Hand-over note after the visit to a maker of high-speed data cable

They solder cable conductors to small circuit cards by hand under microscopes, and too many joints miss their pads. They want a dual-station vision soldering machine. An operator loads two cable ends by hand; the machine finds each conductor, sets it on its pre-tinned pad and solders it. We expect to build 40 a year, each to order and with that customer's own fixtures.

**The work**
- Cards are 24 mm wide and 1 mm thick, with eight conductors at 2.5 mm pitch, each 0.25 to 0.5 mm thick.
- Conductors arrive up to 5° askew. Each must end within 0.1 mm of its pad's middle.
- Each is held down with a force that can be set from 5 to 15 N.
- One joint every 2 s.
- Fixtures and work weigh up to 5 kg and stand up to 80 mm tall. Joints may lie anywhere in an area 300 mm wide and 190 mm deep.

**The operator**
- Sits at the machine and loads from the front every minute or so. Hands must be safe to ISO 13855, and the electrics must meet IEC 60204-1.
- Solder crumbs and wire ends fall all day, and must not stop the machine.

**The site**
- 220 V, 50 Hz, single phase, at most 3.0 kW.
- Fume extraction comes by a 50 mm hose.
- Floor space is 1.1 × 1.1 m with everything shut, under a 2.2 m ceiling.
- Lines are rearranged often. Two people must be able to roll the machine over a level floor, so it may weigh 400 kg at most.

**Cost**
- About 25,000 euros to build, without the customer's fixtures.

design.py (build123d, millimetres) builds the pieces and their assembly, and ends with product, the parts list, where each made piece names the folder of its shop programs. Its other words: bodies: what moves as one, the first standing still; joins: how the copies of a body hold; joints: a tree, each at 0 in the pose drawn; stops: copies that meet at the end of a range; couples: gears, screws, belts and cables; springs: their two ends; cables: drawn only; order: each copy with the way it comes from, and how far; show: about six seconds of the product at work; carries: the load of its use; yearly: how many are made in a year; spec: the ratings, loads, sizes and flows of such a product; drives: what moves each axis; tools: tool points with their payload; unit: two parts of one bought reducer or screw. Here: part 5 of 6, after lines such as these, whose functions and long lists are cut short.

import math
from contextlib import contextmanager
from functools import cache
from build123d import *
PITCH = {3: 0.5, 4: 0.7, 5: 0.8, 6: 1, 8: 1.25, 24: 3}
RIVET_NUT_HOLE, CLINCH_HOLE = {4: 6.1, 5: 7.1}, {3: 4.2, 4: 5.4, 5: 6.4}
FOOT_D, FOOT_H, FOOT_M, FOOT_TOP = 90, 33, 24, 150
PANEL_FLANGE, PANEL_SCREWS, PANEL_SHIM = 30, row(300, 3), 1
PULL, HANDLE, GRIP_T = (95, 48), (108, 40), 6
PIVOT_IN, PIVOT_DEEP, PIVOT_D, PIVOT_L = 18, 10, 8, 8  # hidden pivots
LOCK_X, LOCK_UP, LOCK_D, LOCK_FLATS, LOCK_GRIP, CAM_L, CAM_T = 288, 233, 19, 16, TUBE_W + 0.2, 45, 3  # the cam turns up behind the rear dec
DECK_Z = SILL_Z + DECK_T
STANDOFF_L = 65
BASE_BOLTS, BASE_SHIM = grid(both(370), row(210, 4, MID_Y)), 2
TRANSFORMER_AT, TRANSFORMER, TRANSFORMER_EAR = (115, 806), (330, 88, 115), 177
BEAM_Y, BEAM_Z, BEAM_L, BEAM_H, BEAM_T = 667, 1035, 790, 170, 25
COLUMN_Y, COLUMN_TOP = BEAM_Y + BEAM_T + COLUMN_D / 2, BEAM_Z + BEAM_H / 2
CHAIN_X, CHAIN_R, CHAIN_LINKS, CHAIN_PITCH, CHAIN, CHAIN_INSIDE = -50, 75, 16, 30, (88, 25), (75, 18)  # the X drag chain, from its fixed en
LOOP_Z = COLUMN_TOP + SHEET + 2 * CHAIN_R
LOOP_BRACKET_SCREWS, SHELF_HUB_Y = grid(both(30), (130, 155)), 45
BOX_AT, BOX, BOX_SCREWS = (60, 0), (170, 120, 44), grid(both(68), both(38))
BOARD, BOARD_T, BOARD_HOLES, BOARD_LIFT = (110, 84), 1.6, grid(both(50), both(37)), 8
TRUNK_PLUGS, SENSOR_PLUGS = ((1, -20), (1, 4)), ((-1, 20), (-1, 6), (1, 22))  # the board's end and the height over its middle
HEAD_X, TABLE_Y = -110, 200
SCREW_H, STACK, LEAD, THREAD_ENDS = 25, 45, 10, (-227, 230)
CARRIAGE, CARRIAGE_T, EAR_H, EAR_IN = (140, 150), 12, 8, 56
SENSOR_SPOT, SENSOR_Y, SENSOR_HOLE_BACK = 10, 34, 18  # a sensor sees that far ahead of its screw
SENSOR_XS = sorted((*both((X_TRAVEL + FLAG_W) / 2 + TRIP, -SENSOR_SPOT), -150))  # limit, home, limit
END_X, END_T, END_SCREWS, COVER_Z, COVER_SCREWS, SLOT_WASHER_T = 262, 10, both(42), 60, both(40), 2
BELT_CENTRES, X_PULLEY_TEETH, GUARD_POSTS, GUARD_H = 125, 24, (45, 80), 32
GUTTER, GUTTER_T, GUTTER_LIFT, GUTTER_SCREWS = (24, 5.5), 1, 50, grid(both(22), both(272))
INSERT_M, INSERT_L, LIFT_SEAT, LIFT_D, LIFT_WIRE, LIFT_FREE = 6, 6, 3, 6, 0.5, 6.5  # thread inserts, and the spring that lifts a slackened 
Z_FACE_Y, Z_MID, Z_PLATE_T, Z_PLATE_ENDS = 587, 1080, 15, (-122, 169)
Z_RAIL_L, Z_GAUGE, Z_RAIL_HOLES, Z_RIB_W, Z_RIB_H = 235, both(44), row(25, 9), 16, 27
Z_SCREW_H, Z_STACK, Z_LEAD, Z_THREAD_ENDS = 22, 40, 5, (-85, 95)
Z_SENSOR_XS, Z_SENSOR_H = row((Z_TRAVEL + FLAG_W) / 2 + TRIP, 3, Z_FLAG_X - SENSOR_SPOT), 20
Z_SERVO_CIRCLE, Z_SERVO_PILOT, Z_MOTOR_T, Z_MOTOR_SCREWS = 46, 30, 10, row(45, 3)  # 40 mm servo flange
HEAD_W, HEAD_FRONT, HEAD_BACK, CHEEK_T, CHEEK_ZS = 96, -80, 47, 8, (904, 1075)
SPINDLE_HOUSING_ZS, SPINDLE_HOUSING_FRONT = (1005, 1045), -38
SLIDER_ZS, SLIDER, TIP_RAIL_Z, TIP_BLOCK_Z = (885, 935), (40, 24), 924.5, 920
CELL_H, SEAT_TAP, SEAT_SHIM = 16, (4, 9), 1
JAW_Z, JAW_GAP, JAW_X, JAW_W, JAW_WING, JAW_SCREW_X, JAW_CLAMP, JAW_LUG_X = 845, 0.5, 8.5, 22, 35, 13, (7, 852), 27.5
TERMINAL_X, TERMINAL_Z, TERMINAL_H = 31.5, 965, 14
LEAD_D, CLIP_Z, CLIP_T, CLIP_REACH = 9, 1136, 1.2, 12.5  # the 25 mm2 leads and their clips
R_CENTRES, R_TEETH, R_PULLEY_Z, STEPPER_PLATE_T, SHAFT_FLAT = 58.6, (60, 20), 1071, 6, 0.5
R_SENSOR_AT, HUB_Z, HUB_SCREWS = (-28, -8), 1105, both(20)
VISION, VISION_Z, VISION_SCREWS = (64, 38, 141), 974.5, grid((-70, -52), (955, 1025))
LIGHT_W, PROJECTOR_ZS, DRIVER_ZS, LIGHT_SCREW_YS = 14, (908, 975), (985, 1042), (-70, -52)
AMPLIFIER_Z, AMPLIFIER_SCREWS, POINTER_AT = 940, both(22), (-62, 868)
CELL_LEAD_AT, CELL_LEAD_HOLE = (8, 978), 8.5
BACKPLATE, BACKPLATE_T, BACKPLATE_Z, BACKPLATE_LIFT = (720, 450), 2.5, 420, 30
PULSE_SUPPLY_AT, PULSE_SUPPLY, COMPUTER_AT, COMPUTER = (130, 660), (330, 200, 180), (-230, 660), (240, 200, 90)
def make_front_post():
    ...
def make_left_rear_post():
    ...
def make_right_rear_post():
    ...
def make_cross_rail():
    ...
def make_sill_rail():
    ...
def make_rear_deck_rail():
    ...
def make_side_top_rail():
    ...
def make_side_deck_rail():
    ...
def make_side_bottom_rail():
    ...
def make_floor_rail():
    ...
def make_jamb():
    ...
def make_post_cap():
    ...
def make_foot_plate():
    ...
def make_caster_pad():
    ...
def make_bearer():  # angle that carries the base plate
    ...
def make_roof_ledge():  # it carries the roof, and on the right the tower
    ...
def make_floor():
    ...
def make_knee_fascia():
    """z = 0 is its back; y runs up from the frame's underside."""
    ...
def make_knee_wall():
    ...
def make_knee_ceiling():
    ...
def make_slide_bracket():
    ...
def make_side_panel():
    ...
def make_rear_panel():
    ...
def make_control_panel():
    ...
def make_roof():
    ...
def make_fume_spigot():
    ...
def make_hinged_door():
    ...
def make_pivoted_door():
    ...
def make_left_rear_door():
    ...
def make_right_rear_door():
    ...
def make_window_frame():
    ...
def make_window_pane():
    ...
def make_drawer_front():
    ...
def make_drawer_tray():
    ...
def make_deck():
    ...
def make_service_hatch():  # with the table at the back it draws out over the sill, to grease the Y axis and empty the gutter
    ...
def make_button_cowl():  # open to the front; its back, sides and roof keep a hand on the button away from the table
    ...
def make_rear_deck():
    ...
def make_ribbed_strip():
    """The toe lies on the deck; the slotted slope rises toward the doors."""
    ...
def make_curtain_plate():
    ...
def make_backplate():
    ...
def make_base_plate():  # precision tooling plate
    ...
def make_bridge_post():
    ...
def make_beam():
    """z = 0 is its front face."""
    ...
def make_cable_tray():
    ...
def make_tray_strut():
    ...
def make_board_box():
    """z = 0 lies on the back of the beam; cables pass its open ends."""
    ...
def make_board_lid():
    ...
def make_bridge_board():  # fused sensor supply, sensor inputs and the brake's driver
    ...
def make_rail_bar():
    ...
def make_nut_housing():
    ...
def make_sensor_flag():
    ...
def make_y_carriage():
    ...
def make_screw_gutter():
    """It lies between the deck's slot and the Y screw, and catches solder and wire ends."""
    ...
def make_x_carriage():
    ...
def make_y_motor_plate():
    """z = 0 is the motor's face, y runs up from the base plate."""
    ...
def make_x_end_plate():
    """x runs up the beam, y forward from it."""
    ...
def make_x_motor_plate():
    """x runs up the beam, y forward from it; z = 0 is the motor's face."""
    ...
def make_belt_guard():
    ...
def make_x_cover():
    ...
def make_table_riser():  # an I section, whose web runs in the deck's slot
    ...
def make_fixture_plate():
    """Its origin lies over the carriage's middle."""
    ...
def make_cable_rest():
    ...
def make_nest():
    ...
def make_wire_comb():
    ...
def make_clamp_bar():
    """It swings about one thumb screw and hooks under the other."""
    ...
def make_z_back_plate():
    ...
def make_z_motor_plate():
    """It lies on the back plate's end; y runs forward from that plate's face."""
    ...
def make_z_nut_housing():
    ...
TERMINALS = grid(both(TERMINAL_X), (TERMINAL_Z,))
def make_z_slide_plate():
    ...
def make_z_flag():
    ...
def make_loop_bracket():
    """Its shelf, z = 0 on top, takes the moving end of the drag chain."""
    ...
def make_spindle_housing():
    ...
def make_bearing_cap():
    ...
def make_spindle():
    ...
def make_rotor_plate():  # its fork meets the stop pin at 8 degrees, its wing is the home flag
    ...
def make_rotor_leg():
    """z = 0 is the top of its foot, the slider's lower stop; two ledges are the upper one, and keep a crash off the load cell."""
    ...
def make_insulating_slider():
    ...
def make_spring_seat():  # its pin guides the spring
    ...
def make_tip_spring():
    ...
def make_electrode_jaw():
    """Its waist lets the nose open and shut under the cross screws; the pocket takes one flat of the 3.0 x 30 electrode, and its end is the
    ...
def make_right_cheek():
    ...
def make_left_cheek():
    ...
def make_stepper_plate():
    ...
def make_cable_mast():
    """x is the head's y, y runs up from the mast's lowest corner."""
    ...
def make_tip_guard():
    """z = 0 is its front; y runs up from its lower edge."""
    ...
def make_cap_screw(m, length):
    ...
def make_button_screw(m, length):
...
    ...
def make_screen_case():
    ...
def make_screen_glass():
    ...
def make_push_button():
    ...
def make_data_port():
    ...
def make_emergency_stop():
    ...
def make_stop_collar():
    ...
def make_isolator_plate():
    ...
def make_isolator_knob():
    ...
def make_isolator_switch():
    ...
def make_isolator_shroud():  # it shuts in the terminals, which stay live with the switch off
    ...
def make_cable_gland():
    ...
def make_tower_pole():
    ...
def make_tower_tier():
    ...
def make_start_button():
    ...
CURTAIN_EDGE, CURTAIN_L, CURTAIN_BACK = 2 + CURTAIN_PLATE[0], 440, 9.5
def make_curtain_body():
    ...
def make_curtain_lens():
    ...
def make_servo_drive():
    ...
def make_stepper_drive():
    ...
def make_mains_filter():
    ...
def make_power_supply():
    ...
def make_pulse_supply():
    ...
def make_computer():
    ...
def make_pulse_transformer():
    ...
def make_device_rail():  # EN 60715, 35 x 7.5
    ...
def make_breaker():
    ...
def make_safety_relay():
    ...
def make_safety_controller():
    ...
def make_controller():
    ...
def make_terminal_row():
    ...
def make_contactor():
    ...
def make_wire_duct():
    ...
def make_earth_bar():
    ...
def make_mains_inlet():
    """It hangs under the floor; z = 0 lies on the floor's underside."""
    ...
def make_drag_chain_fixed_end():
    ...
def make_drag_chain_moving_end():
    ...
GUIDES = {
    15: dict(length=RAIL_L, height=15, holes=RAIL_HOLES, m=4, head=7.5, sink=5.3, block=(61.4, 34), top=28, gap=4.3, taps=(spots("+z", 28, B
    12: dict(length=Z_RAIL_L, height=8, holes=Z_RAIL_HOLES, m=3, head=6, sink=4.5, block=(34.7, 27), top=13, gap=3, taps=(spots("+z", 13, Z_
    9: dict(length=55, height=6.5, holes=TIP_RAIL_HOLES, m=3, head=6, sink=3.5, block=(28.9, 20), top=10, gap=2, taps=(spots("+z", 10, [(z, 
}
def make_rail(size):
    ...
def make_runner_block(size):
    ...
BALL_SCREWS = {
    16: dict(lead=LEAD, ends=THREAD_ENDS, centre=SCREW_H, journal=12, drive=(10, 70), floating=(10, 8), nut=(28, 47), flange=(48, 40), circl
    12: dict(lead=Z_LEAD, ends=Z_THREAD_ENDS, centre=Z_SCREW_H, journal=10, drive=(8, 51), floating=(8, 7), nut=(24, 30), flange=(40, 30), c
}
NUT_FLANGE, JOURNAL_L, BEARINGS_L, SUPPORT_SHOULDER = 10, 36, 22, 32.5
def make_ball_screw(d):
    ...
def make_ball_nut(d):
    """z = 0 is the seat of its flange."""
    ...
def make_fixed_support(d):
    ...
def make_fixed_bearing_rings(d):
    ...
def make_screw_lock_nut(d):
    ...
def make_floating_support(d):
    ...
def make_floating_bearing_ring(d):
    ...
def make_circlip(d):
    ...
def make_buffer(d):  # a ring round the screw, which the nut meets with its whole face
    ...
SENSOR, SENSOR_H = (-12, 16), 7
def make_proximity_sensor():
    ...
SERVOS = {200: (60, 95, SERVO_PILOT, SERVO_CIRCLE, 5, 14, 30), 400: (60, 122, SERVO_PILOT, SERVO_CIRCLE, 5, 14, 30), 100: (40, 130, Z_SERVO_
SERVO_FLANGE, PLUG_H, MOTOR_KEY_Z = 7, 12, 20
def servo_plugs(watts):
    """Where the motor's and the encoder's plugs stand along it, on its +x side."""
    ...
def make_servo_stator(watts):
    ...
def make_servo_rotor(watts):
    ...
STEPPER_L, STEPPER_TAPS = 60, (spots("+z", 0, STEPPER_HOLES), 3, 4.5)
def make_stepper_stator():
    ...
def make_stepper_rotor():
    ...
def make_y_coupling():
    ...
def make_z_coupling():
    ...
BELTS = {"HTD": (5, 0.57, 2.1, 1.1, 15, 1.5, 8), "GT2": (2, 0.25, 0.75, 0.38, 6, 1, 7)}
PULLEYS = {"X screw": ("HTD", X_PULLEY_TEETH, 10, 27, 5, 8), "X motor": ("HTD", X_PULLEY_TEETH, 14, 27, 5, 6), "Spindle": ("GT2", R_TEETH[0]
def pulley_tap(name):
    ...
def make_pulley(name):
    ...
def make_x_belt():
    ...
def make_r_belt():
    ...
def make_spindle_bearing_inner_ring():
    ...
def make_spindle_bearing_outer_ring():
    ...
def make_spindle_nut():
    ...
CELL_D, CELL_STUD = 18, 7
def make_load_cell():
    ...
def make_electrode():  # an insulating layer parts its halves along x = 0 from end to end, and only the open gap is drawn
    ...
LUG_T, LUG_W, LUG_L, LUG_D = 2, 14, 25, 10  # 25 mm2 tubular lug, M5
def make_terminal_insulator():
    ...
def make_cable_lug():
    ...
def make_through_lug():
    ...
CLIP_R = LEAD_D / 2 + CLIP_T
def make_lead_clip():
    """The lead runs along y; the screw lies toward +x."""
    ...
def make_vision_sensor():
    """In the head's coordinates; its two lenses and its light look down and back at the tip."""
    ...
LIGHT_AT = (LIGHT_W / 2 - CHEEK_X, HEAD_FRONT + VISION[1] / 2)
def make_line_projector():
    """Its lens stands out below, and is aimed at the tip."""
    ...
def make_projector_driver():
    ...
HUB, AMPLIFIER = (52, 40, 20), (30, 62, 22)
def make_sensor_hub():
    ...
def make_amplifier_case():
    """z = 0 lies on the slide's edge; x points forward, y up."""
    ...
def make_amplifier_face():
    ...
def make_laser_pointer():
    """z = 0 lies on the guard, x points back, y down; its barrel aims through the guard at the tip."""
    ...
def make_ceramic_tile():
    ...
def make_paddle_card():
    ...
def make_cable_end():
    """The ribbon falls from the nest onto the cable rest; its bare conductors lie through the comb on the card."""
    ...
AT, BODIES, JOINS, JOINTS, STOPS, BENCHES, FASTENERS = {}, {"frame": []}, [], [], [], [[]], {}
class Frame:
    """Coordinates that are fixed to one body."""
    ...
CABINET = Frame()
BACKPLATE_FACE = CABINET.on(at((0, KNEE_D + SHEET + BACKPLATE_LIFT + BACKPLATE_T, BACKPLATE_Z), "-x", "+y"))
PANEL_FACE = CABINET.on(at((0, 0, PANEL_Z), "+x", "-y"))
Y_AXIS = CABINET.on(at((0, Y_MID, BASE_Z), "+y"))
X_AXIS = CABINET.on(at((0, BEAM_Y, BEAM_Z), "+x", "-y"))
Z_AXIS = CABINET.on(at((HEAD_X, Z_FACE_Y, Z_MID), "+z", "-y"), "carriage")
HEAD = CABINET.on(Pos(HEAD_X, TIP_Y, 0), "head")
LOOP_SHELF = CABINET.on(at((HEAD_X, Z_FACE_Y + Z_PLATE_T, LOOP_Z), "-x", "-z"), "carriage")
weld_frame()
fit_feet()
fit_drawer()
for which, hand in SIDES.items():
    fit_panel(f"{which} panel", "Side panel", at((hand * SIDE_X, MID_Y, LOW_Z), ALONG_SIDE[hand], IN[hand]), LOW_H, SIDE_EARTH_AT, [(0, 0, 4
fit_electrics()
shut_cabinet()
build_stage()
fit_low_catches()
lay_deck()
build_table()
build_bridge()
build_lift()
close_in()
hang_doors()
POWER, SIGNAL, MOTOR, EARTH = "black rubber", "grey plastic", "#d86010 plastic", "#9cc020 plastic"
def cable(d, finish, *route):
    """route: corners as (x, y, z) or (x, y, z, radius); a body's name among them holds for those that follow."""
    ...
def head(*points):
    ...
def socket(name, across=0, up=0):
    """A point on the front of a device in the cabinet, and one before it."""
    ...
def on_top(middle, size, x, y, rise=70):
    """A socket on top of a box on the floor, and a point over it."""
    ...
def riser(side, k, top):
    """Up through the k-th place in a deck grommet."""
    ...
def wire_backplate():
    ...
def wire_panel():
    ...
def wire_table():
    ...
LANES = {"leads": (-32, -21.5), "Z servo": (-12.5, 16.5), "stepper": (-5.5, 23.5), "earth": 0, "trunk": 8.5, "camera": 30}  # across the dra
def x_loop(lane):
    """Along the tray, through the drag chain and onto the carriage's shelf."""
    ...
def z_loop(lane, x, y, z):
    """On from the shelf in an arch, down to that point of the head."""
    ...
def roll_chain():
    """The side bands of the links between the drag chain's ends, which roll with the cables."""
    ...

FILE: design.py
def wire_bridge():
    tray_in, board_y = COLUMN_TOP + 70, BEAM_Y + BEAM_T + BOARD_LIFT + 6
    board = lambda side, up: (BOX_AT[0] + side * (BOARD[0] / 2 - 4), board_y, BEAM_Z + up)
    inlet, outlet = (board(*plug) for plug in TRUNK_PLUGS)
    cable(9, POWER, *on_top(PULSE_SUPPLY_AT, PULSE_SUPPLY, 120, 75), *riser(1, 0, DECK_Z + 70), (TRANSFORMER_AT[0] + TRANSFORMER[0] / 2, riser(1, 0, 0)[0][1], DECK_Z + 70))
    for k, (d, finish, up) in enumerate(((7, MOTOR, -60), (6, SIGNAL, 60))):
        x, z = END_X + servo_plugs(400)[k], BEAM_Z + BELT_CENTRES
        cable(d, finish, *socket("X drive", 0, up), *riser(1, 1 + k, z + 50), (x, 760, z + 50), (x, 730, z), (x, BEAM_Y - SCREW_H + SERVOS[400][0] / 2 + PLUG_H, z))
        route, y, high = x_loop(LANES["Z servo"][k])
        x, z = HEAD_X - 4 + 8 * k, Z_MID + Z_PLATE_ENDS[1] + Z_MOTOR_T - servo_plugs(100)[k]
        cable(d, finish, *socket("Z drive", 0, up), *riser(1, 3 + k, tray_in), *route, (x, y, high), (x, 710, high), (x, 660, z), (x, Z_FACE_Y - Z_SCREW_H + SERVOS[100][0] / 2 + PLUG_H, z))
    cable(8, SIGNAL, *socket("Controller", -45, 14), *riser(1, 5, inlet[2]), (260, *inlet[1:]), inlet)
    for u, (side, up) in zip(SENSOR_XS, SENSOR_PLUGS):
        turn, end = X_AXIS.point(u - 20.3, SENSOR_Y, SENSOR_H / 2), board(side, up)
        cable(2.5, SIGNAL, X_AXIS.point(u + SENSOR[0], SENSOR_Y, SENSOR_H / 2), turn, (turn[0], board_y, turn[2]), (end[0] + side * 14, board_y, end[2]), end)
    route, y, high = x_loop(LANES["trunk"])
    hub_y = Z_FACE_Y + Z_PLATE_T + SHELF_HUB_Y
    cable(7, SIGNAL, outlet, (200, *outlet[1:]), (250, 830, outlet[2]), (250, 830, tray_in), *route, (HEAD_X - 15, y, high), (HEAD_X - 15, hub_y + HUB[1] / 2, high))
    for k, u in enumerate(Z_SENSOR_XS):
        x, y, z = Z_AXIS.point(u + SENSOR[0], Z_GAUGE[1] + Z_RIB_W / 2 + SENSOR_H / 2, Z_SENSOR_H)
        out, lane = HEAD_X - CARRIAGE[0] / 2 - 6 - 4 * k, hub_y - 10 + 8 * k
        cable(2.5, SIGNAL, "carriage", (x, y, z), (x, y, z - 9), (x, y + 17.5, z - 9), (out, y + 17.5, z - 9), (out, y + 17.5, LOOP_Z + 14), (out, lane, LOOP_Z + 14), (HEAD_X - HUB[0] / 2, lane, LOOP_Z + 14))
    top = Z_MID + Z_PLATE_ENDS[1] + Z_MOTOR_T + SERVOS[100][1]
    cable(4, POWER, "carriage", (HEAD_X + 10, hub_y, LOOP_Z + HUB[2]), (HEAD_X + 10, hub_y, top - 30), (HEAD_X + 10, Z_FACE_Y - Z_SCREW_H + SERVOS[100][0] / 2, top - 30))  # brake
    hub_top, lug_y = HUB_Z + HUB[1] / 2, HEAD_BACK - TERMINAL_H - LUG_D / 2
    cable(6, SIGNAL, "carriage", (HEAD_X - 12, hub_y, LOOP_Z + HUB[2]), (HEAD_X - 12, hub_y, LOOP_Z + 230, 60), "head", *head((-12, 5, LOOP_Z + 230, 60), (-12, 5, 1210), (-12, 37, 1160), (-12, 37, hub_top)))
    for k, (x, _) in enumerate(TERMINALS):
        start = (TRANSFORMER_AT[0] + 125 + 15 * k, TRANSFORMER_AT[1] + 6)
        cable(LEAD_D, POWER, (*start, DECK_Z + TRANSFORMER[2]), (*start, tray_in), *z_loop(LANES["leads"][k], x, HEAD_BACK - CLIP_R, CLIP_Z + 30),
              *head((x, HEAD_BACK - CLIP_R, CLIP_Z - 25), (x, lug_y, CLIP_Z - 75), (x, lug_y, TERMINAL_Z + LUG_L)))
        foot = math.copysign(JAW_LUG_X, x), SLIDER_ZS[0] + LUG_D / 2
        cable(5, "copper", "head", *head((x, lug_y, TERMINAL_Z - LUG_L), (x, lug_y, 933), (foot[0], 42, 912)), "tip", *head((foot[0], 42, foot[1]), (foot[0], LUG_L, foot[1])))
    stepper_z = CHEEK_ZS[1] + STEPPER_PLATE_T + STEPPER_L
    for d, finish, lane, place, side in zip((6, 5), (MOTOR, SIGNAL), LANES["stepper"], (6, 8), (1, -1)):  # the R motor's winding, and its encoder
        cable(d, finish, *socket("Stepper drive", 0, -40 * side), *riser(1, place, tray_in), *z_loop(lane, 44 * side, 12, 1240), *head((10 * side, -R_CENTRES, stepper_z + 40), (10 * side, -R_CENTRES, stepper_z)))
    sensor_top = VISION_Z + VISION[2] / 2
    cable(5, SIGNAL, *on_top(COMPUTER_AT, COMPUTER, 90, 80, 160), *riser(1, 7, tray_in), *z_loop(LANES["camera"], 52, -4, 1220), *head((34, -4, 1170), (34, -4, sensor_top + 18), (34, -70, sensor_top + 18), (34, -70, sensor_top)))


def wire_head():
    face, sensor_top, flag_z = HEAD_BACK - HUB[2], VISION_Z + VISION[2] / 2, SPINDLE_HOUSING_ZS[0] - SENSOR_H / 2
    from_hub = lambda x, up, y: [(x, face, HUB_Z + up), (x, y, HUB_Z + up)]
    for d, points in (
        (4, [*from_hub(12, -12, 0), (27, -10, 1078), (27, -10, sensor_top + 14), (27, -52, sensor_top + 14), (27, -52, sensor_top)]),
        (4, [*from_hub(-12, -12, 0), (-33, -10, 1078), (-33, -10, sensor_top + 12), (-33, -60, sensor_top + 12), (-33, -60, DRIVER_ZS[1])]),
        (4, [(*LIGHT_AT, DRIVER_ZS[0]), (*LIGHT_AT, PROJECTOR_ZS[1])]),
        (2.5, [*from_hub(-18, -14, 12), (-30, 18, 1070), (-30, 18, flag_z), (R_SENSOR_AT[0], R_SENSOR_AT[1] - SENSOR[0], flag_z)]),
        (4, [*from_hub(-12, 10, 5), (-58, 5, HUB_Z + 10), (-58, 5, 930), (-58, POINTER_AT[0], 900), (-58, POINTER_AT[0], POINTER_AT[1] + 7)]),
        (4, [(14, 37, HUB_Z + HUB[1] / 2), (14, 37, 1165), (72, 37, 1165), (72, 37, AMPLIFIER_Z + AMPLIFIER[1] / 2)]),
        (2.5, ["rotor", (CELL_D / 2, 0, CELL_LEAD_AT[1]), (18, 0, CELL_LEAD_AT[1]), "head", (26, 14, CELL_LEAD_AT[1]), (36, *CELL_LEAD_AT), (72, *CELL_LEAD_AT), (72, CELL_LEAD_AT[0], 950), (72, 17, 950)]),
    ):
        cable(d, SIGNAL, "head", *[p if isinstance(p, str) else HEAD.point(*p) for p in points])


wire_backplate()
wire_panel()
wire_table()
roll_chain()
wire_bridge()
wire_head()


if __name__ == "__main__":
    assembly = Compound(children=[
        *[place * piece for piece in [make_front_post()] for place in AT["Front post"]],  # Front post
        *[place * piece for piece in [make_side_bottom_rail()] for place in AT["Side bottom rail"]],  # Side bottom rail
        *[place * piece for piece in [make_side_deck_rail()] for place in AT["Side deck rail"]],  # Side deck rail
        *[place * piece for piece in [make_side_top_rail()] for place in AT["Side top rail"]],  # Side top rail
        *[place * piece for piece in [make_left_rear_post()] for place in AT["Left rear post"]],  # Left rear post
        *[place * piece for piece in [make_cross_rail()] for place in AT["Cross rail"]],  # Cross rail
        *[place * piece for piece in [make_sill_rail()] for place in AT["Sill rail"]],  # Sill rail
        *[place * piece for piece in [make_rear_deck_rail()] for place in AT["Rear deck rail"]],  # Rear deck rail
        *[place * piece for piece in [make_floor_rail()] for place in AT["Floor rail"]],  # Floor rail
        *[place * piece for piece in [make_floor()] for place in AT["Floor"]],  # Floor
        *[place * piece for piece in [make_clinch_nut(4)] for place in AT["Clinch nut M4"]],  # Clinch nut M4
        *[place * piece for piece in [make_right_rear_post()] for place in AT["Right rear post"]],  # Right rear post
        *[place * piece for piece in [make_jamb()] for place in AT["Jamb"]],  # Jamb
        *[place * piece for piece in [make_bearer()] for place in AT["Bearer"]],  # Bearer
        *[place * piece for piece in [make_roof_ledge()] for place in AT["Roof ledge"]],  # Roof ledge
        *[place * piece for piece in [make_post_cap()] for place in AT["Post cap"]],  # Post cap
        *[place * piece for piece in [make_foot_plate()] for place in AT["Foot plate"]],  # Foot plate
        *[place * piece for piece in [make_caster_pad()] for place in AT["Caster pad"]],  # Caster pad
        *[place * piece for piece in [make_knee_wall()] for place in AT["Knee wall"]],  # Knee wall
        *[place * piece for piece in [make_knee_ceiling()] for place in AT["Knee ceiling"]],  # Knee ceiling
        *[place * piece for piece in [make_slide_bracket()] for place in AT["Slide bracket"]],  # Slide bracket
        *[place * piece for piece in [make_knee_fascia()] for place in AT["Knee fascia"]],  # Knee fascia
        *[place * piece for piece in [make_backplate_stud()] for place in AT["Backplate stud"]],  # Backplate stud
        *[place * piece for piece in [make_earth_stud()] for place in AT["Earth stud"]],  # Earth stud
        *[place * piece for piece in [make_earth_lug()] for place in AT["Earth lug"]],  # Earth lug
        *[place * piece for piece in [make_flange_nut()] for place in AT["Flange nut"]],  # Flange nut
        *[place * piece for piece in [make_foot_pad()] for place in AT["Foot pad"]],  # Foot pad
        *[place * piece for piece in [make_foot_stem()] for place in AT["Foot stem"]],  # Foot stem
        *[place * piece for piece in [make_foot_nut()] for place in AT["Foot nut"]],  # Foot nut
        *[place * piece for piece in [make_caster_plate()] for place in AT["Caster plate"]],  # Caster plate
        *[place * piece for piece in [make_caster_fork()] for place in AT["Caster fork"]],  # Caster fork
        *[place * piece for piece in [make_caster_wheel()] for place in AT["Caster wheel"]],  # Caster wheel
        *[place * piece for piece in [make_knee_plug()] for place in AT["Knee plug"]],  # Knee plug
        *[place * piece for piece in [make_drawer_tray()] for place in AT["Drawer tray"]],  # Drawer tray
        *[place * piece for piece in [make_drawer_front()] for place in AT["Drawer front"]],  # Drawer front
        *[place * piece for piece in [make_drawer_pull()] for place in AT["Drawer pull"]],  # Drawer pull
        *[place * piece for piece in [make_slide_outer_rail()] for place in AT["Slide outer rail"]],  # Slide outer rail
        *[place * piece for piece in [make_slide_inner_rail()] for place in AT["Slide inner rail"]],  # Slide inner rail
        *[place * piece for piece in [make_keyboard()] for place in AT["Keyboard"]],  # Keyboard
        *[place * piece for piece in [make_rivet_nut(5)] for place in AT["Rivet nut M5"]],  # Rivet nut M5
        *[place * piece for piece in [make_side_panel()] for place in AT["Side panel"]],  # Side panel
        *[place * piece for piece in [make_panel_shim()] for place in AT["Panel shim"]],  # Panel shim
        *[place * piece for piece in [make_backplate_standoff()] for place in AT["Backplate standoff"]],  # Backplate standoff
        *[place * piece for piece in [make_backplate()] for place in AT["Backplate"]],  # Backplate
        *[place * piece for piece in [make_servo_drive()] for place in AT["Servo drive"]],  # Servo drive
        *[place * piece for piece in [make_stepper_drive()] for place in AT["Stepper drive"]],  # Stepper drive
        *[place * piece for piece in [make_mains_filter()] for place in AT["Mains filter"]],  # Mains filter
        *[place * piece for piece in [make_power_supply()] for place in AT["Power supply"]],  # Power supply
        *[place * piece for piece in [make_earth_bar()] for place in AT["Earth bar"]],  # Earth bar
        *[place * piece for piece in [make_wire_duct()] for place in AT["Wire duct"]],  # Wire duct
        *[place * piece for piece in [make_device_rail()] for place in AT["Device rail"]],  # Device rail
        *[place * piece for piece in [make_breaker()] for place in AT["Breaker"]],  # Breaker
        *[place * piece for piece in [make_safety_relay()] for place in AT["Safety relay"]],  # Safety relay
        *[place * piece for piece in [make_safety_controller()] for place in AT["Safety controller"]],  # Safety controller
        *[place * piece for piece in [make_controller()] for place in AT["Controller"]],  # Controller
        *[place * piece for piece in [make_terminal_row()] for place in AT["Terminal row"]],  # Terminal row
        *[place * piece for piece in [make_contactor()] for place in AT["Contactor"]],  # Contactor
        *[place * piece for piece in [make_pulse_supply()] for place in AT["Pulse supply"]],  # Pulse supply
        *[place * piece for piece in [make_computer()] for place in AT["Computer"]],  # Computer
        *[place * piece for piece in [make_mains_inlet()] for place in AT["Mains inlet"]],  # Mains inlet
        *[place * piece for piece in [make_inlet_nut()] for place in AT["Inlet nut"]],  # Inlet nut
        *[place * piece for piece in [make_base_shim()] for place in AT["Base shim"]],  # Base shim
        *[place * piece for piece in [make_base_plate()] for place in AT["Base plate"]],  # Base plate
        *[place * piece for piece in [make_rail_bar()] for place in AT["Rail bar"]],  # Rail bar
        *[place * piece for piece in [make_rail(15)] for place in AT["Rail 15"]],  # Rail 15
        *[place * piece for piece in [make_proximity_sensor()] for place in AT["Proximity sensor"]],  # Proximity sensor
        *[place * piece for piece in [make_ball_screw(16)] for place in AT["Ball screw 16"]],  # Ball screw 16
        *[place * piece for piece in [make_ball_nut(16)] for place in AT["Ball nut 16"]],  # Ball nut 16
        *[place * piece for piece in [make_nut_housing()] for place in AT["Nut housing"]],  # Nut housing
        *[place * piece for piece in [make_sensor_flag()] for place in AT["Sensor flag"]],  # Sensor flag
        *[place * piece for piece in [make_fixed_bearing_rings(16)] for place in AT["Fixed bearing rings 16"]],  # Fixed bearing rings 16
        *[place * piece for piece in [make_fixed_support(16)] for place in AT["Fixed support 16"]],  # Fixed support 16
        *[place * piece for piece in [make_screw_lock_nut(16)] for place in AT["Screw lock nut 16"]],  # Screw lock nut 16
        *[place * piece for piece in [make_floating_bearing_ring(16)] for place in AT["Floating bearing ring 16"]],  # Floating bearing ring 16
        *[place * piece for piece in [make_floating_support(16)] for place in AT["Floating support 16"]],  # Floating support 16
        *[place * piece for piece in [make_circlip(16)] for place in AT["Circlip 16"]],  # Circlip 16
        *[place * piece for piece in [make_buffer(16)] for place in AT["Buffer 16"]],  # Buffer 16
        *[place * piece for piece in [make_buffer(12)] for place in AT["Buffer 12"]],  # Buffer 12
        *[place * piece for piece in [make_runner_block(15)] for place in AT["Runner block 15"]],  # Runner block 15
        *[place * piece for piece in [make_y_carriage()] for place in AT["Y carriage"]],  # Y carriage
        *[place * piece for piece in [make_y_coupling()] for place in AT["Y coupling"]],  # Y coupling
        *[place * piece for piece in [make_y_motor_plate()] for place in AT["Y motor plate"]],  # Y motor plate
        *[place * piece for piece in [make_servo_stator(200)] for place in AT["Servo 200 W stator"]],  # Servo 200 W stator
        *[place * piece for piece in [make_servo_rotor(200)] for place in AT["Servo 200 W rotor"]],  # Servo 200 W rotor
        *[place * piece for piece in [make_bridge_post()] for place in AT["Bridge post"]],  # Bridge post
        *[place * piece for piece in [make_deck_standoff()] for place in AT["Deck standoff"]],  # Deck standoff
        *[place * piece for piece in [make_gutter_standoff()] for place in AT["Gutter standoff"]],  # Gutter standoff
        *[place * piece for piece in [make_screw_gutter()] for place in AT["Screw gutter"]],  # Screw gutter
        *[place * piece for piece in [make_deck()] for place in AT["Deck"]],  # Deck
        *[place * piece for piece in [make_start_button()] for place in AT["Start button"]],  # Start button
        *[place * piece for piece in [make_start_button_nut()] for place in AT["Start button nut"]],  # Start button nut
        *[place * piece for piece in [make_button_cowl()] for place in AT["Button cowl"]],  # Button cowl
        *[place * piece for piece in [make_rear_deck()] for place in AT["Rear deck"]],  # Rear deck
        *[place * piece for piece in [make_deck_grommet()] for place in AT["Deck grommet"]],  # Deck grommet
        *[place * piece for piece in [make_cable_gland()] for place in AT["Cable gland"]],  # Cable gland
        *[place * piece for piece in [make_gland_nut()] for place in AT["Gland nut"]],  # Gland nut
        *[place * piece for piece in [make_tray_strut()] for place in AT["Tray strut"]],  # Tray strut
        *[place * piece for piece in [make_ribbed_strip()] for place in AT["Ribbed strip"]],  # Ribbed strip
        *[place * piece for piece in [make_pulse_transformer()] for place in AT["Pulse transformer"]],  # Pulse transformer
        *[place * piece for piece in [make_table_riser()] for place in AT["Table riser"]],  # Table riser
        *[place * piece for piece in [make_service_hatch()] for place in AT["Service hatch"]],  # Service hatch
        *[place * piece for piece in [make_fixture_plate()] for place in AT["Fixture plate"]],  # Fixture plate
        *[place * piece for piece in [make_cable_rest()] for place in AT["Cable rest"]],  # Cable rest
        *[place * piece for piece in [make_ceramic_tile()] for place in AT["Ceramic tile"]],  # Ceramic tile
        *[place * piece for piece in [make_nest()] for place in AT["Nest"]],  # Nest
        *[place * piece for piece in [make_thread_insert()] for place in AT["Thread insert"]],  # Thread insert
        *[place * piece for piece in [make_lift_spring()] for place in AT["Lift spring"]],  # Lift spring
        *[place * piece for piece in [make_wire_comb()] for place in AT["Wire comb"]],  # Wire comb
        *[place * piece for piece in [make_paddle_card()] for place in AT["Paddle card"]],  # Paddle card
        *[place * piece for piece in [make_cable_end()] for place in AT["Cable end"]],  # Cable end
        *[place * piece for piece in [make_clamp_bar()] for place in AT["Clamp bar"]],  # Clamp bar
        *[place * piece for piece in [make_thumb_screw()] for place in AT["Thumb screw"]],  # Thumb screw
        *[place * piece for piece in [make_beam()] for place in AT["Beam"]],  # Beam
        *[place * piece for piece in [make_x_carriage()] for place in AT["X carriage"]],  # X carriage
        *[place * piece for piece in [make_x_end_plate()] for place in AT["X end plate"]],  # X end plate
        *[place * piece for piece in [make_x_motor_plate()] for place in AT["X motor plate"]],  # X motor plate
        *[place * piece for piece in [make_slot_washer()] for place in AT["Slot washer"]],  # Slot washer
        *[place * piece for piece in [make_key(14)] for place in AT["Key 5"]],  # Key 5
        *[place * piece for piece in [make_key(10)] for place in AT["Key 3"]],  # Key 3
        *[place * piece for piece in [make_servo_stator(400)] for place in AT["Servo 400 W stator"]],  # Servo 400 W stator
        *[place * piece for piece in [make_servo_rotor(400)] for place in AT["Servo 400 W rotor"]],  # Servo 400 W rotor
        *[place * piece for piece in [make_pulley("X motor")] for place in AT["X motor pulley"]],  # X motor pulley
        *[place * piece for piece in [make_pulley("X screw")] for place in AT["X screw pulley"]],  # X screw pulley
        *[place * piece for piece in [make_x_belt()] for place in AT["X belt"]],  # X belt
        *[place * piece for piece in [make_guard_standoff()] for place in AT["Guard standoff"]],  # Guard standoff
        *[place * piece for piece in [make_belt_guard()] for place in AT["Belt guard"]],  # Belt guard
        *[place * piece for piece in [make_x_cover()] for place in AT["X cover"]],  # X cover
        *[place * piece for piece in [make_cable_tray()] for place in AT["Cable tray"]],  # Cable tray
        *[place * piece for piece in [make_board_box()] for place in AT["Board box"]],  # Board box
        *[place * piece for piece in [make_clinch_nut(3)] for place in AT["Clinch nut M3"]],  # Clinch nut M3
        *[place * piece for piece in [make_board_standoff()] for place in AT["Board standoff"]],  # Board standoff
        *[place * piece for piece in [make_bridge_board()] for place in AT["Bridge board"]],  # Bridge board
        *[place * piece for piece in [make_board_lid()] for place in AT["Board lid"]],  # Board lid
        *[place * piece for piece in [make_z_back_plate()] for place in AT["Z back plate"]],  # Z back plate
        *[place * piece for piece in [make_rail(12)] for place in AT["Rail 12"]],  # Rail 12

        *[place * piece for piece in [make_runner_block(12)] for place in AT["Runner block 12"]],  # Runner block 12
        *[place * piece for piece in [make_ball_screw(12)] for place in AT["Ball screw 12"]],  # Ball screw 12
        *[place * piece for piece in [make_ball_nut(12)] for place in AT["Ball nut 12"]],  # Ball nut 12
        *[place * piece for piece in [make_z_nut_housing()] for place in AT["Z nut housing"]],  # Z nut housing
        *[place * piece for piece in [make_fixed_bearing_rings(12)] for place in AT["Fixed bearing rings 12"]],  # Fixed bearing rings 12
        *[place * piece for piece in [make_fixed_support(12)] for place in AT["Fixed support 12"]],  # Fixed support 12
        *[place * piece for piece in [make_screw_lock_nut(12)] for place in AT["Screw lock nut 12"]],  # Screw lock nut 12
        *[place * piece for piece in [make_floating_bearing_ring(12)] for place in AT["Floating bearing ring 12"]],  # Floating bearing ring 12
        *[place * piece for piece in [make_floating_support(12)] for place in AT["Floating support 12"]],  # Floating support 12
        *[place * piece for piece in [make_circlip(12)] for place in AT["Circlip 12"]],  # Circlip 12
        *[place * piece for piece in [make_z_coupling()] for place in AT["Z coupling"]],  # Z coupling
        *[place * piece for piece in [make_z_motor_plate()] for place in AT["Z motor plate"]],  # Z motor plate
        *[place * piece for piece in [make_servo_stator(100)] for place in AT["Servo 100 W stator"]],  # Servo 100 W stator
        *[place * piece for piece in [make_servo_rotor(100)] for place in AT["Servo 100 W rotor"]],  # Servo 100 W rotor
        *[place * piece for piece in [make_loop_bracket()] for place in AT["Loop bracket"]],  # Loop bracket
        *[place * piece for piece in [make_drag_chain_fixed_end()] for place in AT["Drag chain fixed end"]],  # Drag chain fixed end
        *[place * piece for piece in [make_drag_chain_moving_end()] for place in AT["Drag chain moving end"]],  # Drag chain moving end
        *[place * piece for piece in [make_sensor_hub()] for place in AT["Sensor hub"]],  # Sensor hub
        *[place * piece for piece in [make_z_slide_plate()] for place in AT["Z slide plate"]],  # Z slide plate
        *[place * piece for piece in [make_z_flag()] for place in AT["Z flag"]],  # Z flag
        *[place * piece for piece in [make_terminal_insulator()] for place in AT["Terminal insulator"]],  # Terminal insulator
        *[place * piece for piece in [make_through_lug()] for place in AT["Through lug"]],  # Through lug
        *[place * piece for piece in [make_lead_clip()] for place in AT["Lead clip"]],  # Lead clip
        *[place * piece for piece in [make_spindle_housing()] for place in AT["Spindle housing"]],  # Spindle housing
        *[place * piece for piece in [make_spindle_bearing_outer_ring()] for place in AT["Spindle bearing outer ring"]],  # Spindle bearing outer ring
        *[place * piece for piece in [make_spindle_bearing_inner_ring()] for place in AT["Spindle bearing inner ring"]],  # Spindle bearing inner ring
        *[place * piece for piece in [make_bearing_cap()] for place in AT["Bearing cap"]],  # Bearing cap
        *[place * piece for piece in [make_rotor_plate()] for place in AT["Rotor plate"]],  # Rotor plate
        *[place * piece for piece in [make_spindle()] for place in AT["Spindle"]],  # Spindle
        *[place * piece for piece in [make_load_cell()] for place in AT["Load cell"]],  # Load cell
        *[place * piece for piece in [make_seat_shim()] for place in AT["Seat shim"]],  # Seat shim
        *[place * piece for piece in [make_spring_seat()] for place in AT["Spring seat"]],  # Spring seat
        *[place * piece for piece in [make_tip_spring()] for place in AT["Tip spring"]],  # Tip spring
        *[place * piece for piece in [make_rotor_leg()] for place in AT["Rotor leg"]],  # Rotor leg
        *[place * piece for piece in [make_rail(9)] for place in AT["Rail 9"]],  # Rail 9
        *[place * piece for piece in [make_runner_block(9)] for place in AT["Runner block 9"]],  # Runner block 9
        *[place * piece for piece in [make_insulating_slider()] for place in AT["Insulating slider"]],  # Insulating slider
        *[place * piece for piece in [make_electrode()] for place in AT["Electrode"]],  # Electrode
        *[place * piece for piece in [make_electrode_jaw()] for place in AT["Electrode jaw"]],  # Electrode jaw
        *[place * piece for piece in [make_cable_lug()] for place in AT["Cable lug"]],  # Cable lug
        *[place * piece for piece in [make_insulating_bush()] for place in AT["Insulating bush"]],  # Insulating bush
        *[place * piece for piece in [make_spindle_nut()] for place in AT["Spindle nut"]],  # Spindle nut
        *[place * piece for piece in [make_pulley("Spindle")] for place in AT["Spindle pulley"]],  # Spindle pulley
        *[place * piece for piece in [make_right_cheek()] for place in AT["Right cheek"]],  # Right cheek
        *[place * piece for piece in [make_vision_sensor()] for place in AT["Vision sensor"]],  # Vision sensor
        *[place * piece for piece in [make_left_cheek()] for place in AT["Left cheek"]],  # Left cheek
        *[place * piece for piece in [make_projector_driver()] for place in AT["Projector driver"]],  # Projector driver
        *[place * piece for piece in [make_line_projector()] for place in AT["Line projector"]],  # Line projector
        *[place * piece for piece in [make_stepper_plate()] for place in AT["Stepper plate"]],  # Stepper plate
        *[place * piece for piece in [make_stepper_stator()] for place in AT["Stepper stator"]],  # Stepper stator
        *[place * piece for piece in [make_stepper_rotor()] for place in AT["Stepper rotor"]],  # Stepper rotor
        *[place * piece for piece in [make_pulley("Stepper")] for place in AT["Stepper pulley"]],  # Stepper pulley
        *[place * piece for piece in [make_r_belt()] for place in AT["R belt"]],  # R belt
        *[place * piece for piece in [make_cable_mast()] for place in AT["Cable mast"]],  # Cable mast
        *[place * piece for piece in [make_lead_grommet()] for place in AT["Lead grommet"]],  # Lead grommet
        *[place * piece for piece in [make_amplifier_case()] for place in AT["Amplifier case"]],  # Amplifier case
        *[place * piece for piece in [make_amplifier_face()] for place in AT["Amplifier face"]],  # Amplifier face
        *[place * piece for piece in [make_tip_guard()] for place in AT["Tip guard"]],  # Tip guard
        *[place * piece for piece in [make_laser_pointer()] for place in AT["Laser pointer"]],  # Laser pointer
        *[place * piece for piece in [make_rivet_nut(4)] for place in AT["Rivet nut M4"]],  # Rivet nut M4
        *[place * piece for piece in [make_curtain_body()] for place in AT["Curtain body"]],  # Curtain body
        *[place * piece for piece in [make_curtain_lens()] for place in AT["Curtain lens"]],  # Curtain lens
        *[place * piece for piece in [make_curtain_plate()] for place in AT["Curtain plate"]],  # Curtain plate
        *[place * piece for piece in [make_control_panel()] for place in AT["Control panel"]],  # Control panel
        *[place * piece for piece in [make_screen_case()] for place in AT["Screen case"]],  # Screen case
        *[place * piece for piece in [make_screen_glass()] for place in AT["Screen glass"]],  # Screen glass
        *[place * piece for piece in [make_push_button()] for place in AT["Power button"]],  # Power button
        *[place * piece for piece in [make_panel_nut()] for place in AT["Panel nut"]],  # Panel nut
        *[place * piece for piece in [make_data_port()] for place in AT["Data port"]],  # Data port
        *[place * piece for piece in [make_push_button()] for place in AT["Reset button"]],  # Reset button
        *[place * piece for piece in [make_stop_collar()] for place in AT["Stop collar"]],  # Stop collar
        *[place * piece for piece in [make_emergency_stop()] for place in AT["Emergency stop"]],  # Emergency stop
        *[place * piece for piece in [make_isolator_switch()] for place in AT["Isolator switch"]],  # Isolator switch
        *[place * piece for piece in [make_isolator_shroud()] for place in AT["Isolator shroud"]],  # Isolator shroud
        *[place * piece for piece in [make_isolator_plate()] for place in AT["Isolator plate"]],  # Isolator plate
        *[place * piece for piece in [make_isolator_knob()] for place in AT["Isolator knob"]],  # Isolator knob
        *[place * piece for piece in [make_rear_panel()] for place in AT["Rear panel"]],  # Rear panel
        *[place * piece for piece in [make_roof()] for place in AT["Roof"]],  # Roof
        *[place * piece for piece in [make_fume_spigot()] for place in AT["Fume spigot"]],  # Fume spigot
        *[place * piece for piece in [make_tower_tier()] for place in AT["Tower tier yellow"]],  # Tower tier yellow
        *[place * piece for piece in [make_tower_tier()] for place in AT["Tower tier blue"]],  # Tower tier blue
        *[place * piece for piece in [make_tower_tier()] for place in AT["Tower tier red"]],  # Tower tier red
        *[place * piece for piece in [make_tower_tier()] for place in AT["Tower tier green"]],  # Tower tier green
        *[place * piece for piece in [make_tower_pole()] for place in AT["Tower pole"]],  # Tower pole
        *[place * piece for piece in [make_tower_nut()] for place in AT["Tower nut"]],  # Tower nut
        *[place * piece for piece in [make_door_catch()] for place in AT["Door catch"]],  # Door catch
        *[place * piece for piece in [make_pivot_washer()] for place in AT["Pivot washer"]],  # Pivot washer
        *[place * piece for piece in [make_pivoted_door()] for place in AT["Pivoted door"]],  # Pivoted door
        *[place * piece for piece in [make_window_stud()] for place in AT["Window stud"]],  # Window stud
        *[place * piece for piece in [make_window_frame()] for place in AT["Window frame"]],  # Window frame
        *[place * piece for piece in [make_window_pane()] for place in AT["Window pane"]],  # Window pane
        *[place * piece for piece in [make_door_handle()] for place in AT["Door handle"]],  # Door handle
        *[place * piece for piece in [make_pivot_bush()] for place in AT["Pivot bush"]],  # Pivot bush
        *[place * piece for piece in [make_hinged_door()] for place in AT["Hinged door"]],  # Hinged door
        *[place * piece for piece in [make_clinch_nut(5)] for place in AT["Clinch nut M5"]],  # Clinch nut M5
        *[place * piece for piece in [make_hinge_frame_leaf()] for place in AT["Hinge frame leaf"]],  # Hinge frame leaf
        *[place * piece for piece in [make_hinge_door_leaf()] for place in AT["Hinge door leaf"]],  # Hinge door leaf
        *[place * piece for piece in [make_left_rear_door()] for place in AT["Left rear door"]],  # Left rear door
        *[place * piece for piece in [make_right_rear_door()] for place in AT["Right rear door"]],  # Right rear door
        *[place * piece for piece in [make_lock_case()] for place in AT["Lock case"]],  # Lock case
        *[place * piece for piece in [make_lock_plug()] for place in AT["Lock plug"]],  # Lock plug
        *[place * piece for piece in [make_cam_lock_nut()] for place in AT["Cam lock nut"]],  # Cam lock nut
        *[place * piece for piece in [make_lock_cam()] for place in AT["Lock cam"]],  # Lock cam
        *[place * piece for piece in [make_fan()] for place in AT["Fan"]],  # Fan
        *[place * piece for piece in [make_fan_filter()] for place in AT["Fan filter"]],  # Fan filter
        *[place * piece for piece in [make_door_bumper()] for place in AT["Door bumper"]],  # Door bumper
        *[place * piece for piece in [make_button_screw(3, 6)] for place in AT["Button screw M3x6"]],  # Button screw M3x6
        *[place * piece for piece in [make_button_screw(3, 10)] for place in AT["Button screw M3x10"]],  # Button screw M3x10
        *[place * piece for piece in [make_button_screw(4, 6)] for place in AT["Button screw M4x6"]],  # Button screw M4x6
        *[place * piece for piece in [make_button_screw(4, 8)] for place in AT["Button screw M4x8"]],  # Button screw M4x8
        *[place * piece for piece in [make_button_screw(4, 12)] for place in AT["Button screw M4x12"]],  # Button screw M4x12
        *[place * piece for piece in [make_button_screw(4, 16)] for place in AT["Button screw M4x16"]],  # Button screw M4x16
        *[place * piece for piece in [make_button_screw(4, 20)] for place in AT["Button screw M4x20"]],  # Button screw M4x20
        *[place * piece for piece in [make_button_screw(5, 8)] for place in AT["Button screw M5x8"]],  # Button screw M5x8
        *[place * piece for piece in [make_button_screw(5, 10)] for place in AT["Button screw M5x10"]],  # Button screw M5x10
        *[place * piece for piece in [make_button_screw(5, 12)] for place in AT["Button screw M5x12"]],  # Button screw M5x12
        *[place * piece for piece in [make_button_screw(5, 20)] for place in AT["Button screw M5x20"]],  # Button screw M5x20
        *[place * piece for piece in [make_cap_screw(3, 8)] for place in AT["Cap screw M3x8"]],  # Cap screw M3x8
        *[place * piece for piece in [make_cap_screw(3, 10)] for place in AT["Cap screw M3x10"]],  # Cap screw M3x10
        *[place * piece for piece in [make_cap_screw(3, 16)] for place in AT["Cap screw M3x16"]],  # Cap screw M3x16
        *[place * piece for piece in [make_cap_screw(3, 20)] for place in AT["Cap screw M3x20"]],  # Cap screw M3x20
        *[place * piece for piece in [make_cap_screw(3, 25)] for place in AT["Cap screw M3x25"]],  # Cap screw M3x25
        *[place * piece for piece in [make_cap_screw(4, 12)] for place in AT["Cap screw M4x12"]],  # Cap screw M4x12
        *[place * piece for piece in [make_cap_screw(4, 16)] for place in AT["Cap screw M4x16"]],  # Cap screw M4x16
        *[place * piece for piece in [make_cap_screw(4, 20)] for place in AT["Cap screw M4x20"]],  # Cap screw M4x20
        *[place * piece for piece in [make_cap_screw(4, 35)] for place in AT["Cap screw M4x35"]],  # Cap screw M4x35
        *[place * piece for piece in [make_cap_screw(5, 8)] for place in AT["Cap screw M5x8"]],  # Cap screw M5x8
        *[place * piece for piece in [make_cap_screw(5, 10)] for place in AT["Cap screw M5x10"]],  # Cap screw M5x10
        *[place * piece for piece in [make_cap_screw(5, 12)] for place in AT["Cap screw M5x12"]],  # Cap screw M5x12
        *[place * piece for piece in [make_cap_screw(5, 16)] for place in AT["Cap screw M5x16"]],  # Cap screw M5x16
        *[place * piece for piece in [make_cap_screw(5, 20)] for place in AT["Cap screw M5x20"]],  # Cap screw M5x20
        *[place * piece for piece in [make_cap_screw(5, 25)] for place in AT["Cap screw M5x25"]],  # Cap screw M5x25
        *[place * piece for piece in [make_cap_screw(5, 35)] for place in AT["Cap screw M5x35"]],  # Cap screw M5x35
        *[place * piece for piece in [make_cap_screw(5, 40)] for place in AT["Cap screw M5x40"]],  # Cap screw M5x40
        *[place * piece for piece in [make_cap_screw(5, 80)] for place in AT["Cap screw M5x80"]],  # Cap screw M5x80
        *[place * piece for piece in [make_cap_screw(6, 12)] for place in AT["Cap screw M6x12"]],  # Cap screw M6x12
        *[place * piece for piece in [make_cap_screw(6, 25)] for place in AT["Cap screw M6x25"]],  # Cap screw M6x25
        *[place * piece for piece in [make_cap_screw(6, 45)] for place in AT["Cap screw M6x45"]],  # Cap screw M6x45
        *[place * piece for piece in [make_cap_screw(8, 30)] for place in AT["Cap screw M8x30"]],  # Cap screw M8x30
        *[place * piece for piece in [make_cap_screw(8, 35)] for place in AT["Cap screw M8x35"]],  # Cap screw M8x35
        *[place * piece for piece in [make_countersunk_screw(3, 10)] for place in AT["Countersunk screw M3x10"]],  # Countersunk screw M3x10
        *[place * piece for piece in [make_countersunk_screw(3, 16)] for place in AT["Countersunk screw M3x16"]],  # Countersunk screw M3x16
        *[place * piece for piece in [make_countersunk_screw(4, 10)] for place in AT["Countersunk screw M4x10"]],  # Countersunk screw M4x10
        *[place * piece for piece in [make_countersunk_screw(4, 12)] for place in AT["Countersunk screw M4x12"]],  # Countersunk screw M4x12
        *[place * piece for piece in [make_countersunk_screw(4, 20)] for place in AT["Countersunk screw M4x20"]],  # Countersunk screw M4x20
        *[place * piece for piece in [make_countersunk_screw(5, 10)] for place in AT["Countersunk screw M5x10"]],  # Countersunk screw M5x10
        *[place * piece for piece in [make_countersunk_screw(5, 16)] for place in AT["Countersunk screw M5x16"]],  # Countersunk screw M5x16
        *[place * piece for piece in [make_dowel_pin(4, 24)] for place in AT["Dowel pin 4x24"]],  # Dowel pin 4x24
        *[place * piece for piece in [make_dowel_pin(6, 12)] for place in AT["Dowel pin 6x12"]],  # Dowel pin 6x12
        *[place * piece for piece in [make_dowel_pin(6, 16)] for place in AT["Dowel pin 6x16"]],  # Dowel pin 6x16
        *[place * piece for piece in [make_dowel_pin(8, 24)] for place in AT["Dowel pin 8x24"]],  # Dowel pin 8x24
        *[place * piece for piece in [make_set_screw(3, 5)] for place in AT["Set screw M3x5"]],  # Set screw M3x5
        *[place * piece for piece in [make_set_screw(4, 6)] for place in AT["Set screw M4x6"]],  # Set screw M4x6
        *[place * piece for piece in [make_set_screw(5, 6)] for place in AT["Set screw M5x6"]],  # Set screw M5x6
        *[place * piece for piece in [make_set_screw(5, 8)] for place in AT["Set screw M5x8"]],  # Set screw M5x8
    ])

# ---------------------------------------------------------------- product

STEEL, SHEET_STEEL, ALUMINIUM = "mild steel S235", "steel DC01", "aluminium 6061-T6"
WHITE, BLACK, DARK = "#f1f1f1 paint", "black plastic", "#3a3b3d paint"
MADE = {
    (STEEL, WHITE): ["Front post", "Left rear post", "Right rear post", "Cross rail", "Sill rail", "Rear deck rail", "Side top rail", "Side deck rail", "Side bottom rail", "Floor rail", "Jamb",
                     "Post cap", "Foot plate", "Caster pad", "Bearer", "Roof ledge", "Fume spigot"],
    (SHEET_STEEL, WHITE): ["Floor", "Knee fascia", "Knee wall", "Knee ceiling", "Slide bracket", "Side panel", "Rear panel", "Control panel", "Roof", "Hinged door", "Pivoted door", "Left rear door", "Right rear door",
                           "Window frame", "Drawer front", "Drawer tray", "Ribbed strip", "Cable tray", "Board box", "Board lid"],
    (SHEET_STEEL, "#f04038 paint"): ["Deck", "Service hatch", "Rear deck"],
    (SHEET_STEEL, "#1c1cf0 paint"): ["Curtain plate"],
    (SHEET_STEEL, DARK): ["X cover", "Belt guard", "Button cowl"],
    (SHEET_STEEL, "zinc steel"): ["Sensor flag", "Z flag", "Loop bracket", "Screw gutter"],
    ("galvanised steel DX51D", "zinc steel"): ["Backplate"],
    ("PC", "#8a4a14 clear"): ["Window pane"],
    ("PC", "#9fb0ee clear"): ["Tip guard"],
    ("FR4", "green"): ["Bridge board"],
    (ALUMINIUM, "aluminium"): ["Base plate", "Nut housing", "Y carriage", "X carriage", "Y motor plate", "X end plate", "X motor plate", "Table riser", "Z motor plate", "Z nut housing",
                               "Z slide plate", "Spindle housing", "Bearing cap", "Rotor leg", "Stepper plate"],
    (ALUMINIUM, "#b9b4d8 anodised aluminium"): ["Bridge post", "Beam"],
    (ALUMINIUM, "#85754a anodised aluminium"): ["Tray strut"],
    (ALUMINIUM, "#1848c8 anodised aluminium"): ["Rail bar", "Clamp bar"],
    (ALUMINIUM, "#86e62c anodised aluminium"): ["Fixture plate"],
    (ALUMINIUM, "#14183c anodised aluminium"): ["Nest", "Cable rest"],
    (ALUMINIUM, "#3a3b3d anodised aluminium"): ["Z back plate", "Rotor plate"],
    (ALUMINIUM, "#0c6a30 anodised aluminium"): ["Right cheek", "Left cheek"],
    (ALUMINIUM, "#f0c010 anodised aluminium"): ["Cable mast"],
    ("stainless steel 303", "stainless steel"): ["Spindle", "Spring seat"],
    ("spring steel", "steel"): ["Tip spring"],
    ("phenolic laminate", "#7a4a20 plastic"): ["Insulating slider", "Wire comb"],
    ("copper", "copper"): ["Electrode jaw"],
}


def female(places, m, depth, pitch=None):
    return [{"male": False, "d": m, "pitch": pitch or PITCH[m], "from": Frame(p).point(0, 0, 0), "to": Frame(p).point(0, 0, -depth)} for p in places]


def thread(male, d, z0, z1, pitch=None):
    return [{"male": male, "d": d, "pitch": pitch or PITCH[d], "from": [0, 0, z0], "to": [0, 0, z1]}]


def bought(sold_as, material, finish, grams, threads=None, **more):
    return {"bought": sold_as, "material": material, "finish": finish, "grams": grams, **({"threads": threads} if threads else {}), **more}


def screw_set(d, grams, supports, buffer):
    s = BALL_SCREWS[d]
    (start, end), j = s["ends"], s["journal"]
    sold_as = f"ball screw and nut {d} x {s['lead']}, thread {end - start} long"
    return {
        f"Ball screw {d}": bought(sold_as, "bearing steel", "bright steel", grams[0], thread(True, j, end + BEARINGS_L, end + JOURNAL_L, 1)),
        f"Ball nut {d}": bought(sold_as, "bearing steel", "grey steel", grams[1]),
        f"Fixed support {d}": bought(f"fixed bearing unit BK{j}, two angular contact bearings", "steel", "blackened steel", supports[0]),
        f"Fixed bearing rings {d}": bought(f"fixed bearing unit BK{j}, two angular contact bearings", "bearing steel", "bright steel", 20),
        f"Floating support {d}": bought(f"floating bearing unit BF{j}, one ball bearing", "steel", "blackened steel", supports[1]),
        f"Floating bearing ring {d}": bought(f"floating bearing unit BF{j}, one ball bearing", "bearing steel", "bright steel", 7),
        f"Screw lock nut {d}": bought(f"precision lock nut M{j} x 1", "steel", "blackened steel", 12, thread(False, j, 0, 10, 1)),
        f"Circlip {d}": bought(f"external circlip {s['floating'][0]}, DIN 471", "spring steel", "blackened steel", 0.3, flexible=True),
        f"Buffer {d}": bought(f"polyurethane buffer ring {s['nut'][0]} x {j + 6.5:g} x {s['buffer']}, 90 Shore A", "rubber", "#c8781e plastic", buffer),
    }


def guide_set(size, rail, block):
    g = GUIDES[size]
    return {f"Rail {size}": bought(f"profile rail {size}, {g['length']} long", "bearing steel", "ground steel", rail),
            f"Runner block {size}": bought(f"ball runner block {size}, interchangeable", "bearing steel", "ground steel", block, female(*g["taps"]))}


def servo_set(watts, rating, stator, rotor):
    sold_as = f"AC servo motor 220 V {watts} W, {rating}, 3000 rpm, 17-bit encoder"
    return {f"Servo {watts} W stator": bought(sold_as, "aluminium", "black paint", stator), f"Servo {watts} W rotor": bought(sold_as, "steel", "bright steel", rotor)}


def pulley_entry(name, grams):
    kind, teeth, bore = PULLEYS[name][:3]
    return bought(f"timing pulley {kind} {BELTS[kind][0]} mm, {teeth} teeth, bore {bore}{' with keyway' * (bore in KEYS)}", "aluminium 6061", "aluminium", grams, female(*pulley_tap(name)))


FOOT, CASTER, HINGE = "levelling foot M24, 90 mm pad, 1500 kg", "swivel caster 75 x 42, plate 90 x 76, 200 kg", "butt hinge 70 x 66, zinc alloy"
SLIDE, TOWER, SCREEN_UNIT = "partial-extension ball slide 27 x 250, tapped M4, 12 kg", "LED signal tower 24 V 6 W, four tiers, M18 pole", "panel touch monitor 17 inch, 24 V 20 W"
HANDLE_UNIT, CURTAIN, STEPPER = "isolator handle 68 x 68, two detents, padlockable", f"safety light curtain type 4, 14 mm resolution, 24 V 3 W, {CURTAIN_L} high (sender or receiver)", "closed-loop stepper motor NEMA 17, 24 V 2 A, 0.42 N m"
BEARING, AMPLIFIER_UNIT = "angular contact ball bearing 7002, shielded", "load cell amplifier 24 V 1 W"
DRAG_CHAIN = f"drag chain {CHAIN_INSIDE[1]} x {CHAIN_INSIDE[0]}, bend radius {CHAIN_R}, {CHAIN_LINKS} links of {CHAIN_PITCH}, with end brackets"
LOCK = f"quarter-turn cam lock {LOCK_D} x {LOCK_GRIP:.0f}, keyed alike"
DEVICE_THREAD = thread(True, 22, 0, -14, 1.5)
BOUGHT = {
    "Foot pad": bought(FOOT, "PA6-GF30", BLACK, 150),
    "Foot stem": bought(FOOT, "steel", "zinc steel", 410, thread(True, FOOT_M, FOOT_H + 16, FOOT_TOP)),
    "Foot nut": {"bought": f"ISO4035 M{FOOT_M}"},
    "Caster plate": bought(CASTER, "steel", "zinc steel", 290),
    "Caster fork": bought(CASTER, "steel", "zinc steel", 230),
    "Caster wheel": bought(CASTER, "PA6", BLACK, 220),
    "Knee plug": bought("blanking grommet for a 20 hole", "rubber", "#d8d8d8 plastic", 3),
    "Lead grommet": bought("rubber sleeve grommet 8.5 x 14, bore 5", "rubber", "black rubber", 0.8),
    "Slide outer rail": bought(SLIDE, "steel", "zinc steel", 110, female(*SLIDE_TAPS[0])),
    "Slide inner rail": bought(SLIDE, "steel", "zinc steel", 90, female(*SLIDE_TAPS[1])),
    "Drawer pull": bought("flush pull 95 x 48", "zinc", "black paint", 70, female(*grip_taps(PULL)), inside="#e4e4e4 paint"),
    "Door handle": bought("flush pull 108 x 40", "zinc", "black paint", 70, female(*grip_taps(HANDLE))),
    "Keyboard": bought("compact wireless keyboard with touch pad", "ABS", BLACK, 420),
    "Backplate stud": bought("weld stud M6 x 12, ISO 13918 PT", STEEL, "copper plated steel", 2.6, thread(True, 6, 2, 12)),
    "Window stud": bought("weld stud M4 x 12, ISO 13918 PT", STEEL, "copper plated steel", 1.05, thread(True, 4, 2, 12)),
    "Earth stud": bought("weld stud M4 x 12, ISO 13918 PT", STEEL, "copper plated steel", 1.05, thread(True, 4, 2, 12)),
    "Earth lug": bought("ring terminal 2.5 mm2, M4", "copper", "tin", 1.5),
    "Flange nut": bought("serrated flange nut M4", "steel", "zinc steel", 1.3, thread(False, 4, 0, 4.6)),
    **{f"Clinch nut M{m}": {"bought": f"CLINCH M{m}"} for m in CLINCH_HOLE},
    **{f"Rivet nut M{m}": bought(f"blind rivet nut M{m}, knurled, countersunk head, sheet 1.5-4, steel", "steel", "zinc steel", grams, thread(False, m, -RIVET_NUT_NECK, -RIVET_NUT_NECK - m - 0.5)) for m, grams in ((4, 1.1), (5, 1.5))},
    "Panel shim": bought(f"shim ring 6 x 12 x {PANEL_SHIM}, DIN 988", "steel", "zinc steel", 0.7),  # thinner or thicker ones as the welded frame asks
    "Base shim": bought(f"laminated shim ring 8.4 x 24 x {BASE_SHIM}, peels by 0.05", "stainless steel 304", "stainless steel", 6),
    "Seat shim": bought(f"shim ring 4 x 8 x {SEAT_SHIM}, DIN 988", "steel", "zinc steel", 0.3),  # thinner or thicker ones set the tip spring's preload, by the load cell's reading
    "Slot washer": bought(f"thick washer 5.3 x 15 x {SLOT_WASHER_T}, DIN 7349", "steel", "zinc steel", 2.4),
    "Board standoff": {"bought": f"STANDOFF M3x{BOARD_LIFT}"},
    "Pivot washer": {"bought": "NYLON M8"},  # two under a door and one over it; more or fewer as the welded frame asks
    "Pivot bush": bought(f"steel spacer {PIVOT_D} x {PIVOT_L}, bore 5.3", "steel", "zinc steel", 1.8),
    "Backplate standoff": bought(f"hexagon standoff M6 x {BACKPLATE_LIFT}, female-female", "steel", "zinc steel", 14, thread(False, 6, 2, BACKPLATE_LIFT)),
    "Deck standoff": bought(f"male-female hexagon standoff M5 x {STANDOFF_L} + 8", "steel", "zinc steel", 28, thread(True, 5, 0, -8) + thread(False, 5, STANDOFF_L, STANDOFF_L - 12)),
    "Guard standoff": bought(f"male-female hexagon standoff M4 x {GUARD_H} + 8", "steel", "zinc steel", 10, thread(True, 4, 0, -8) + thread(False, 4, GUARD_H, GUARD_H - 12)),
    "Thumb screw": bought("low knurled thumb screw M4 x 12, DIN 653", "steel", "blackened steel", 6, thread(True, 4, 0, -12)),
    "Gutter standoff": bought(f"male-female hexagon standoff M4 x {GUTTER_LIFT} + 8", "steel", "zinc steel", 16, thread(True, 4, 0, -8) + thread(False, 4, GUTTER_LIFT, GUTTER_LIFT - 12)),
    "Thread insert": bought(f"self-locking thread insert M4 in M{INSERT_M}, {INSERT_L} long", "stainless steel 304", "stainless steel", 0.7, thread(True, INSERT_M, 0, -INSERT_L) + thread(False, 4, 0, -INSERT_L)),
    "Lift spring": bought(f"compression spring {LIFT_WIRE} x {LIFT_D}, {LIFT_FREE} free, 1.2 N/mm", "spring steel", "steel", 0.15),
    "Insulating bush": bought("insulating shoulder bush M3, glass-filled PPS", "PPS-GF40", "#b08850 plastic", 0.2),
    **{f"Key {width}": bought(f"parallel key A {width} x {width} x {KEY_L}, DIN 6885", "steel C45", "bright steel", round(0.12 * width**2, 1)) for width, _ in KEYS.values()},
    "Hinge frame leaf": bought(HINGE, "zinc", "black paint", 95),
    "Hinge door leaf": bought(HINGE, "zinc", "black paint", 80),
    "Door catch": bought("magnetic catch 4 kg with inductive safety switch 24 V", "PA6", BLACK, 24),
    "Lock case": bought(LOCK, "zinc", "chrome", 42, thread(True, LOCK_D, 0, LOCK_END, 1)),
    "Lock plug": bought(LOCK, "brass", "chrome", 38, female(*LOCK_TAP)),
    "Lock cam": bought(f"straight cam {CAM_L} for a cam lock, {LOCK_SQUARE} square", "steel", "zinc steel", 20),
    "Cam lock nut": bought(f"panel nut M{LOCK_D} x 1", "steel", "zinc steel", 3, thread(False, LOCK_D, 0, 3, 1)),
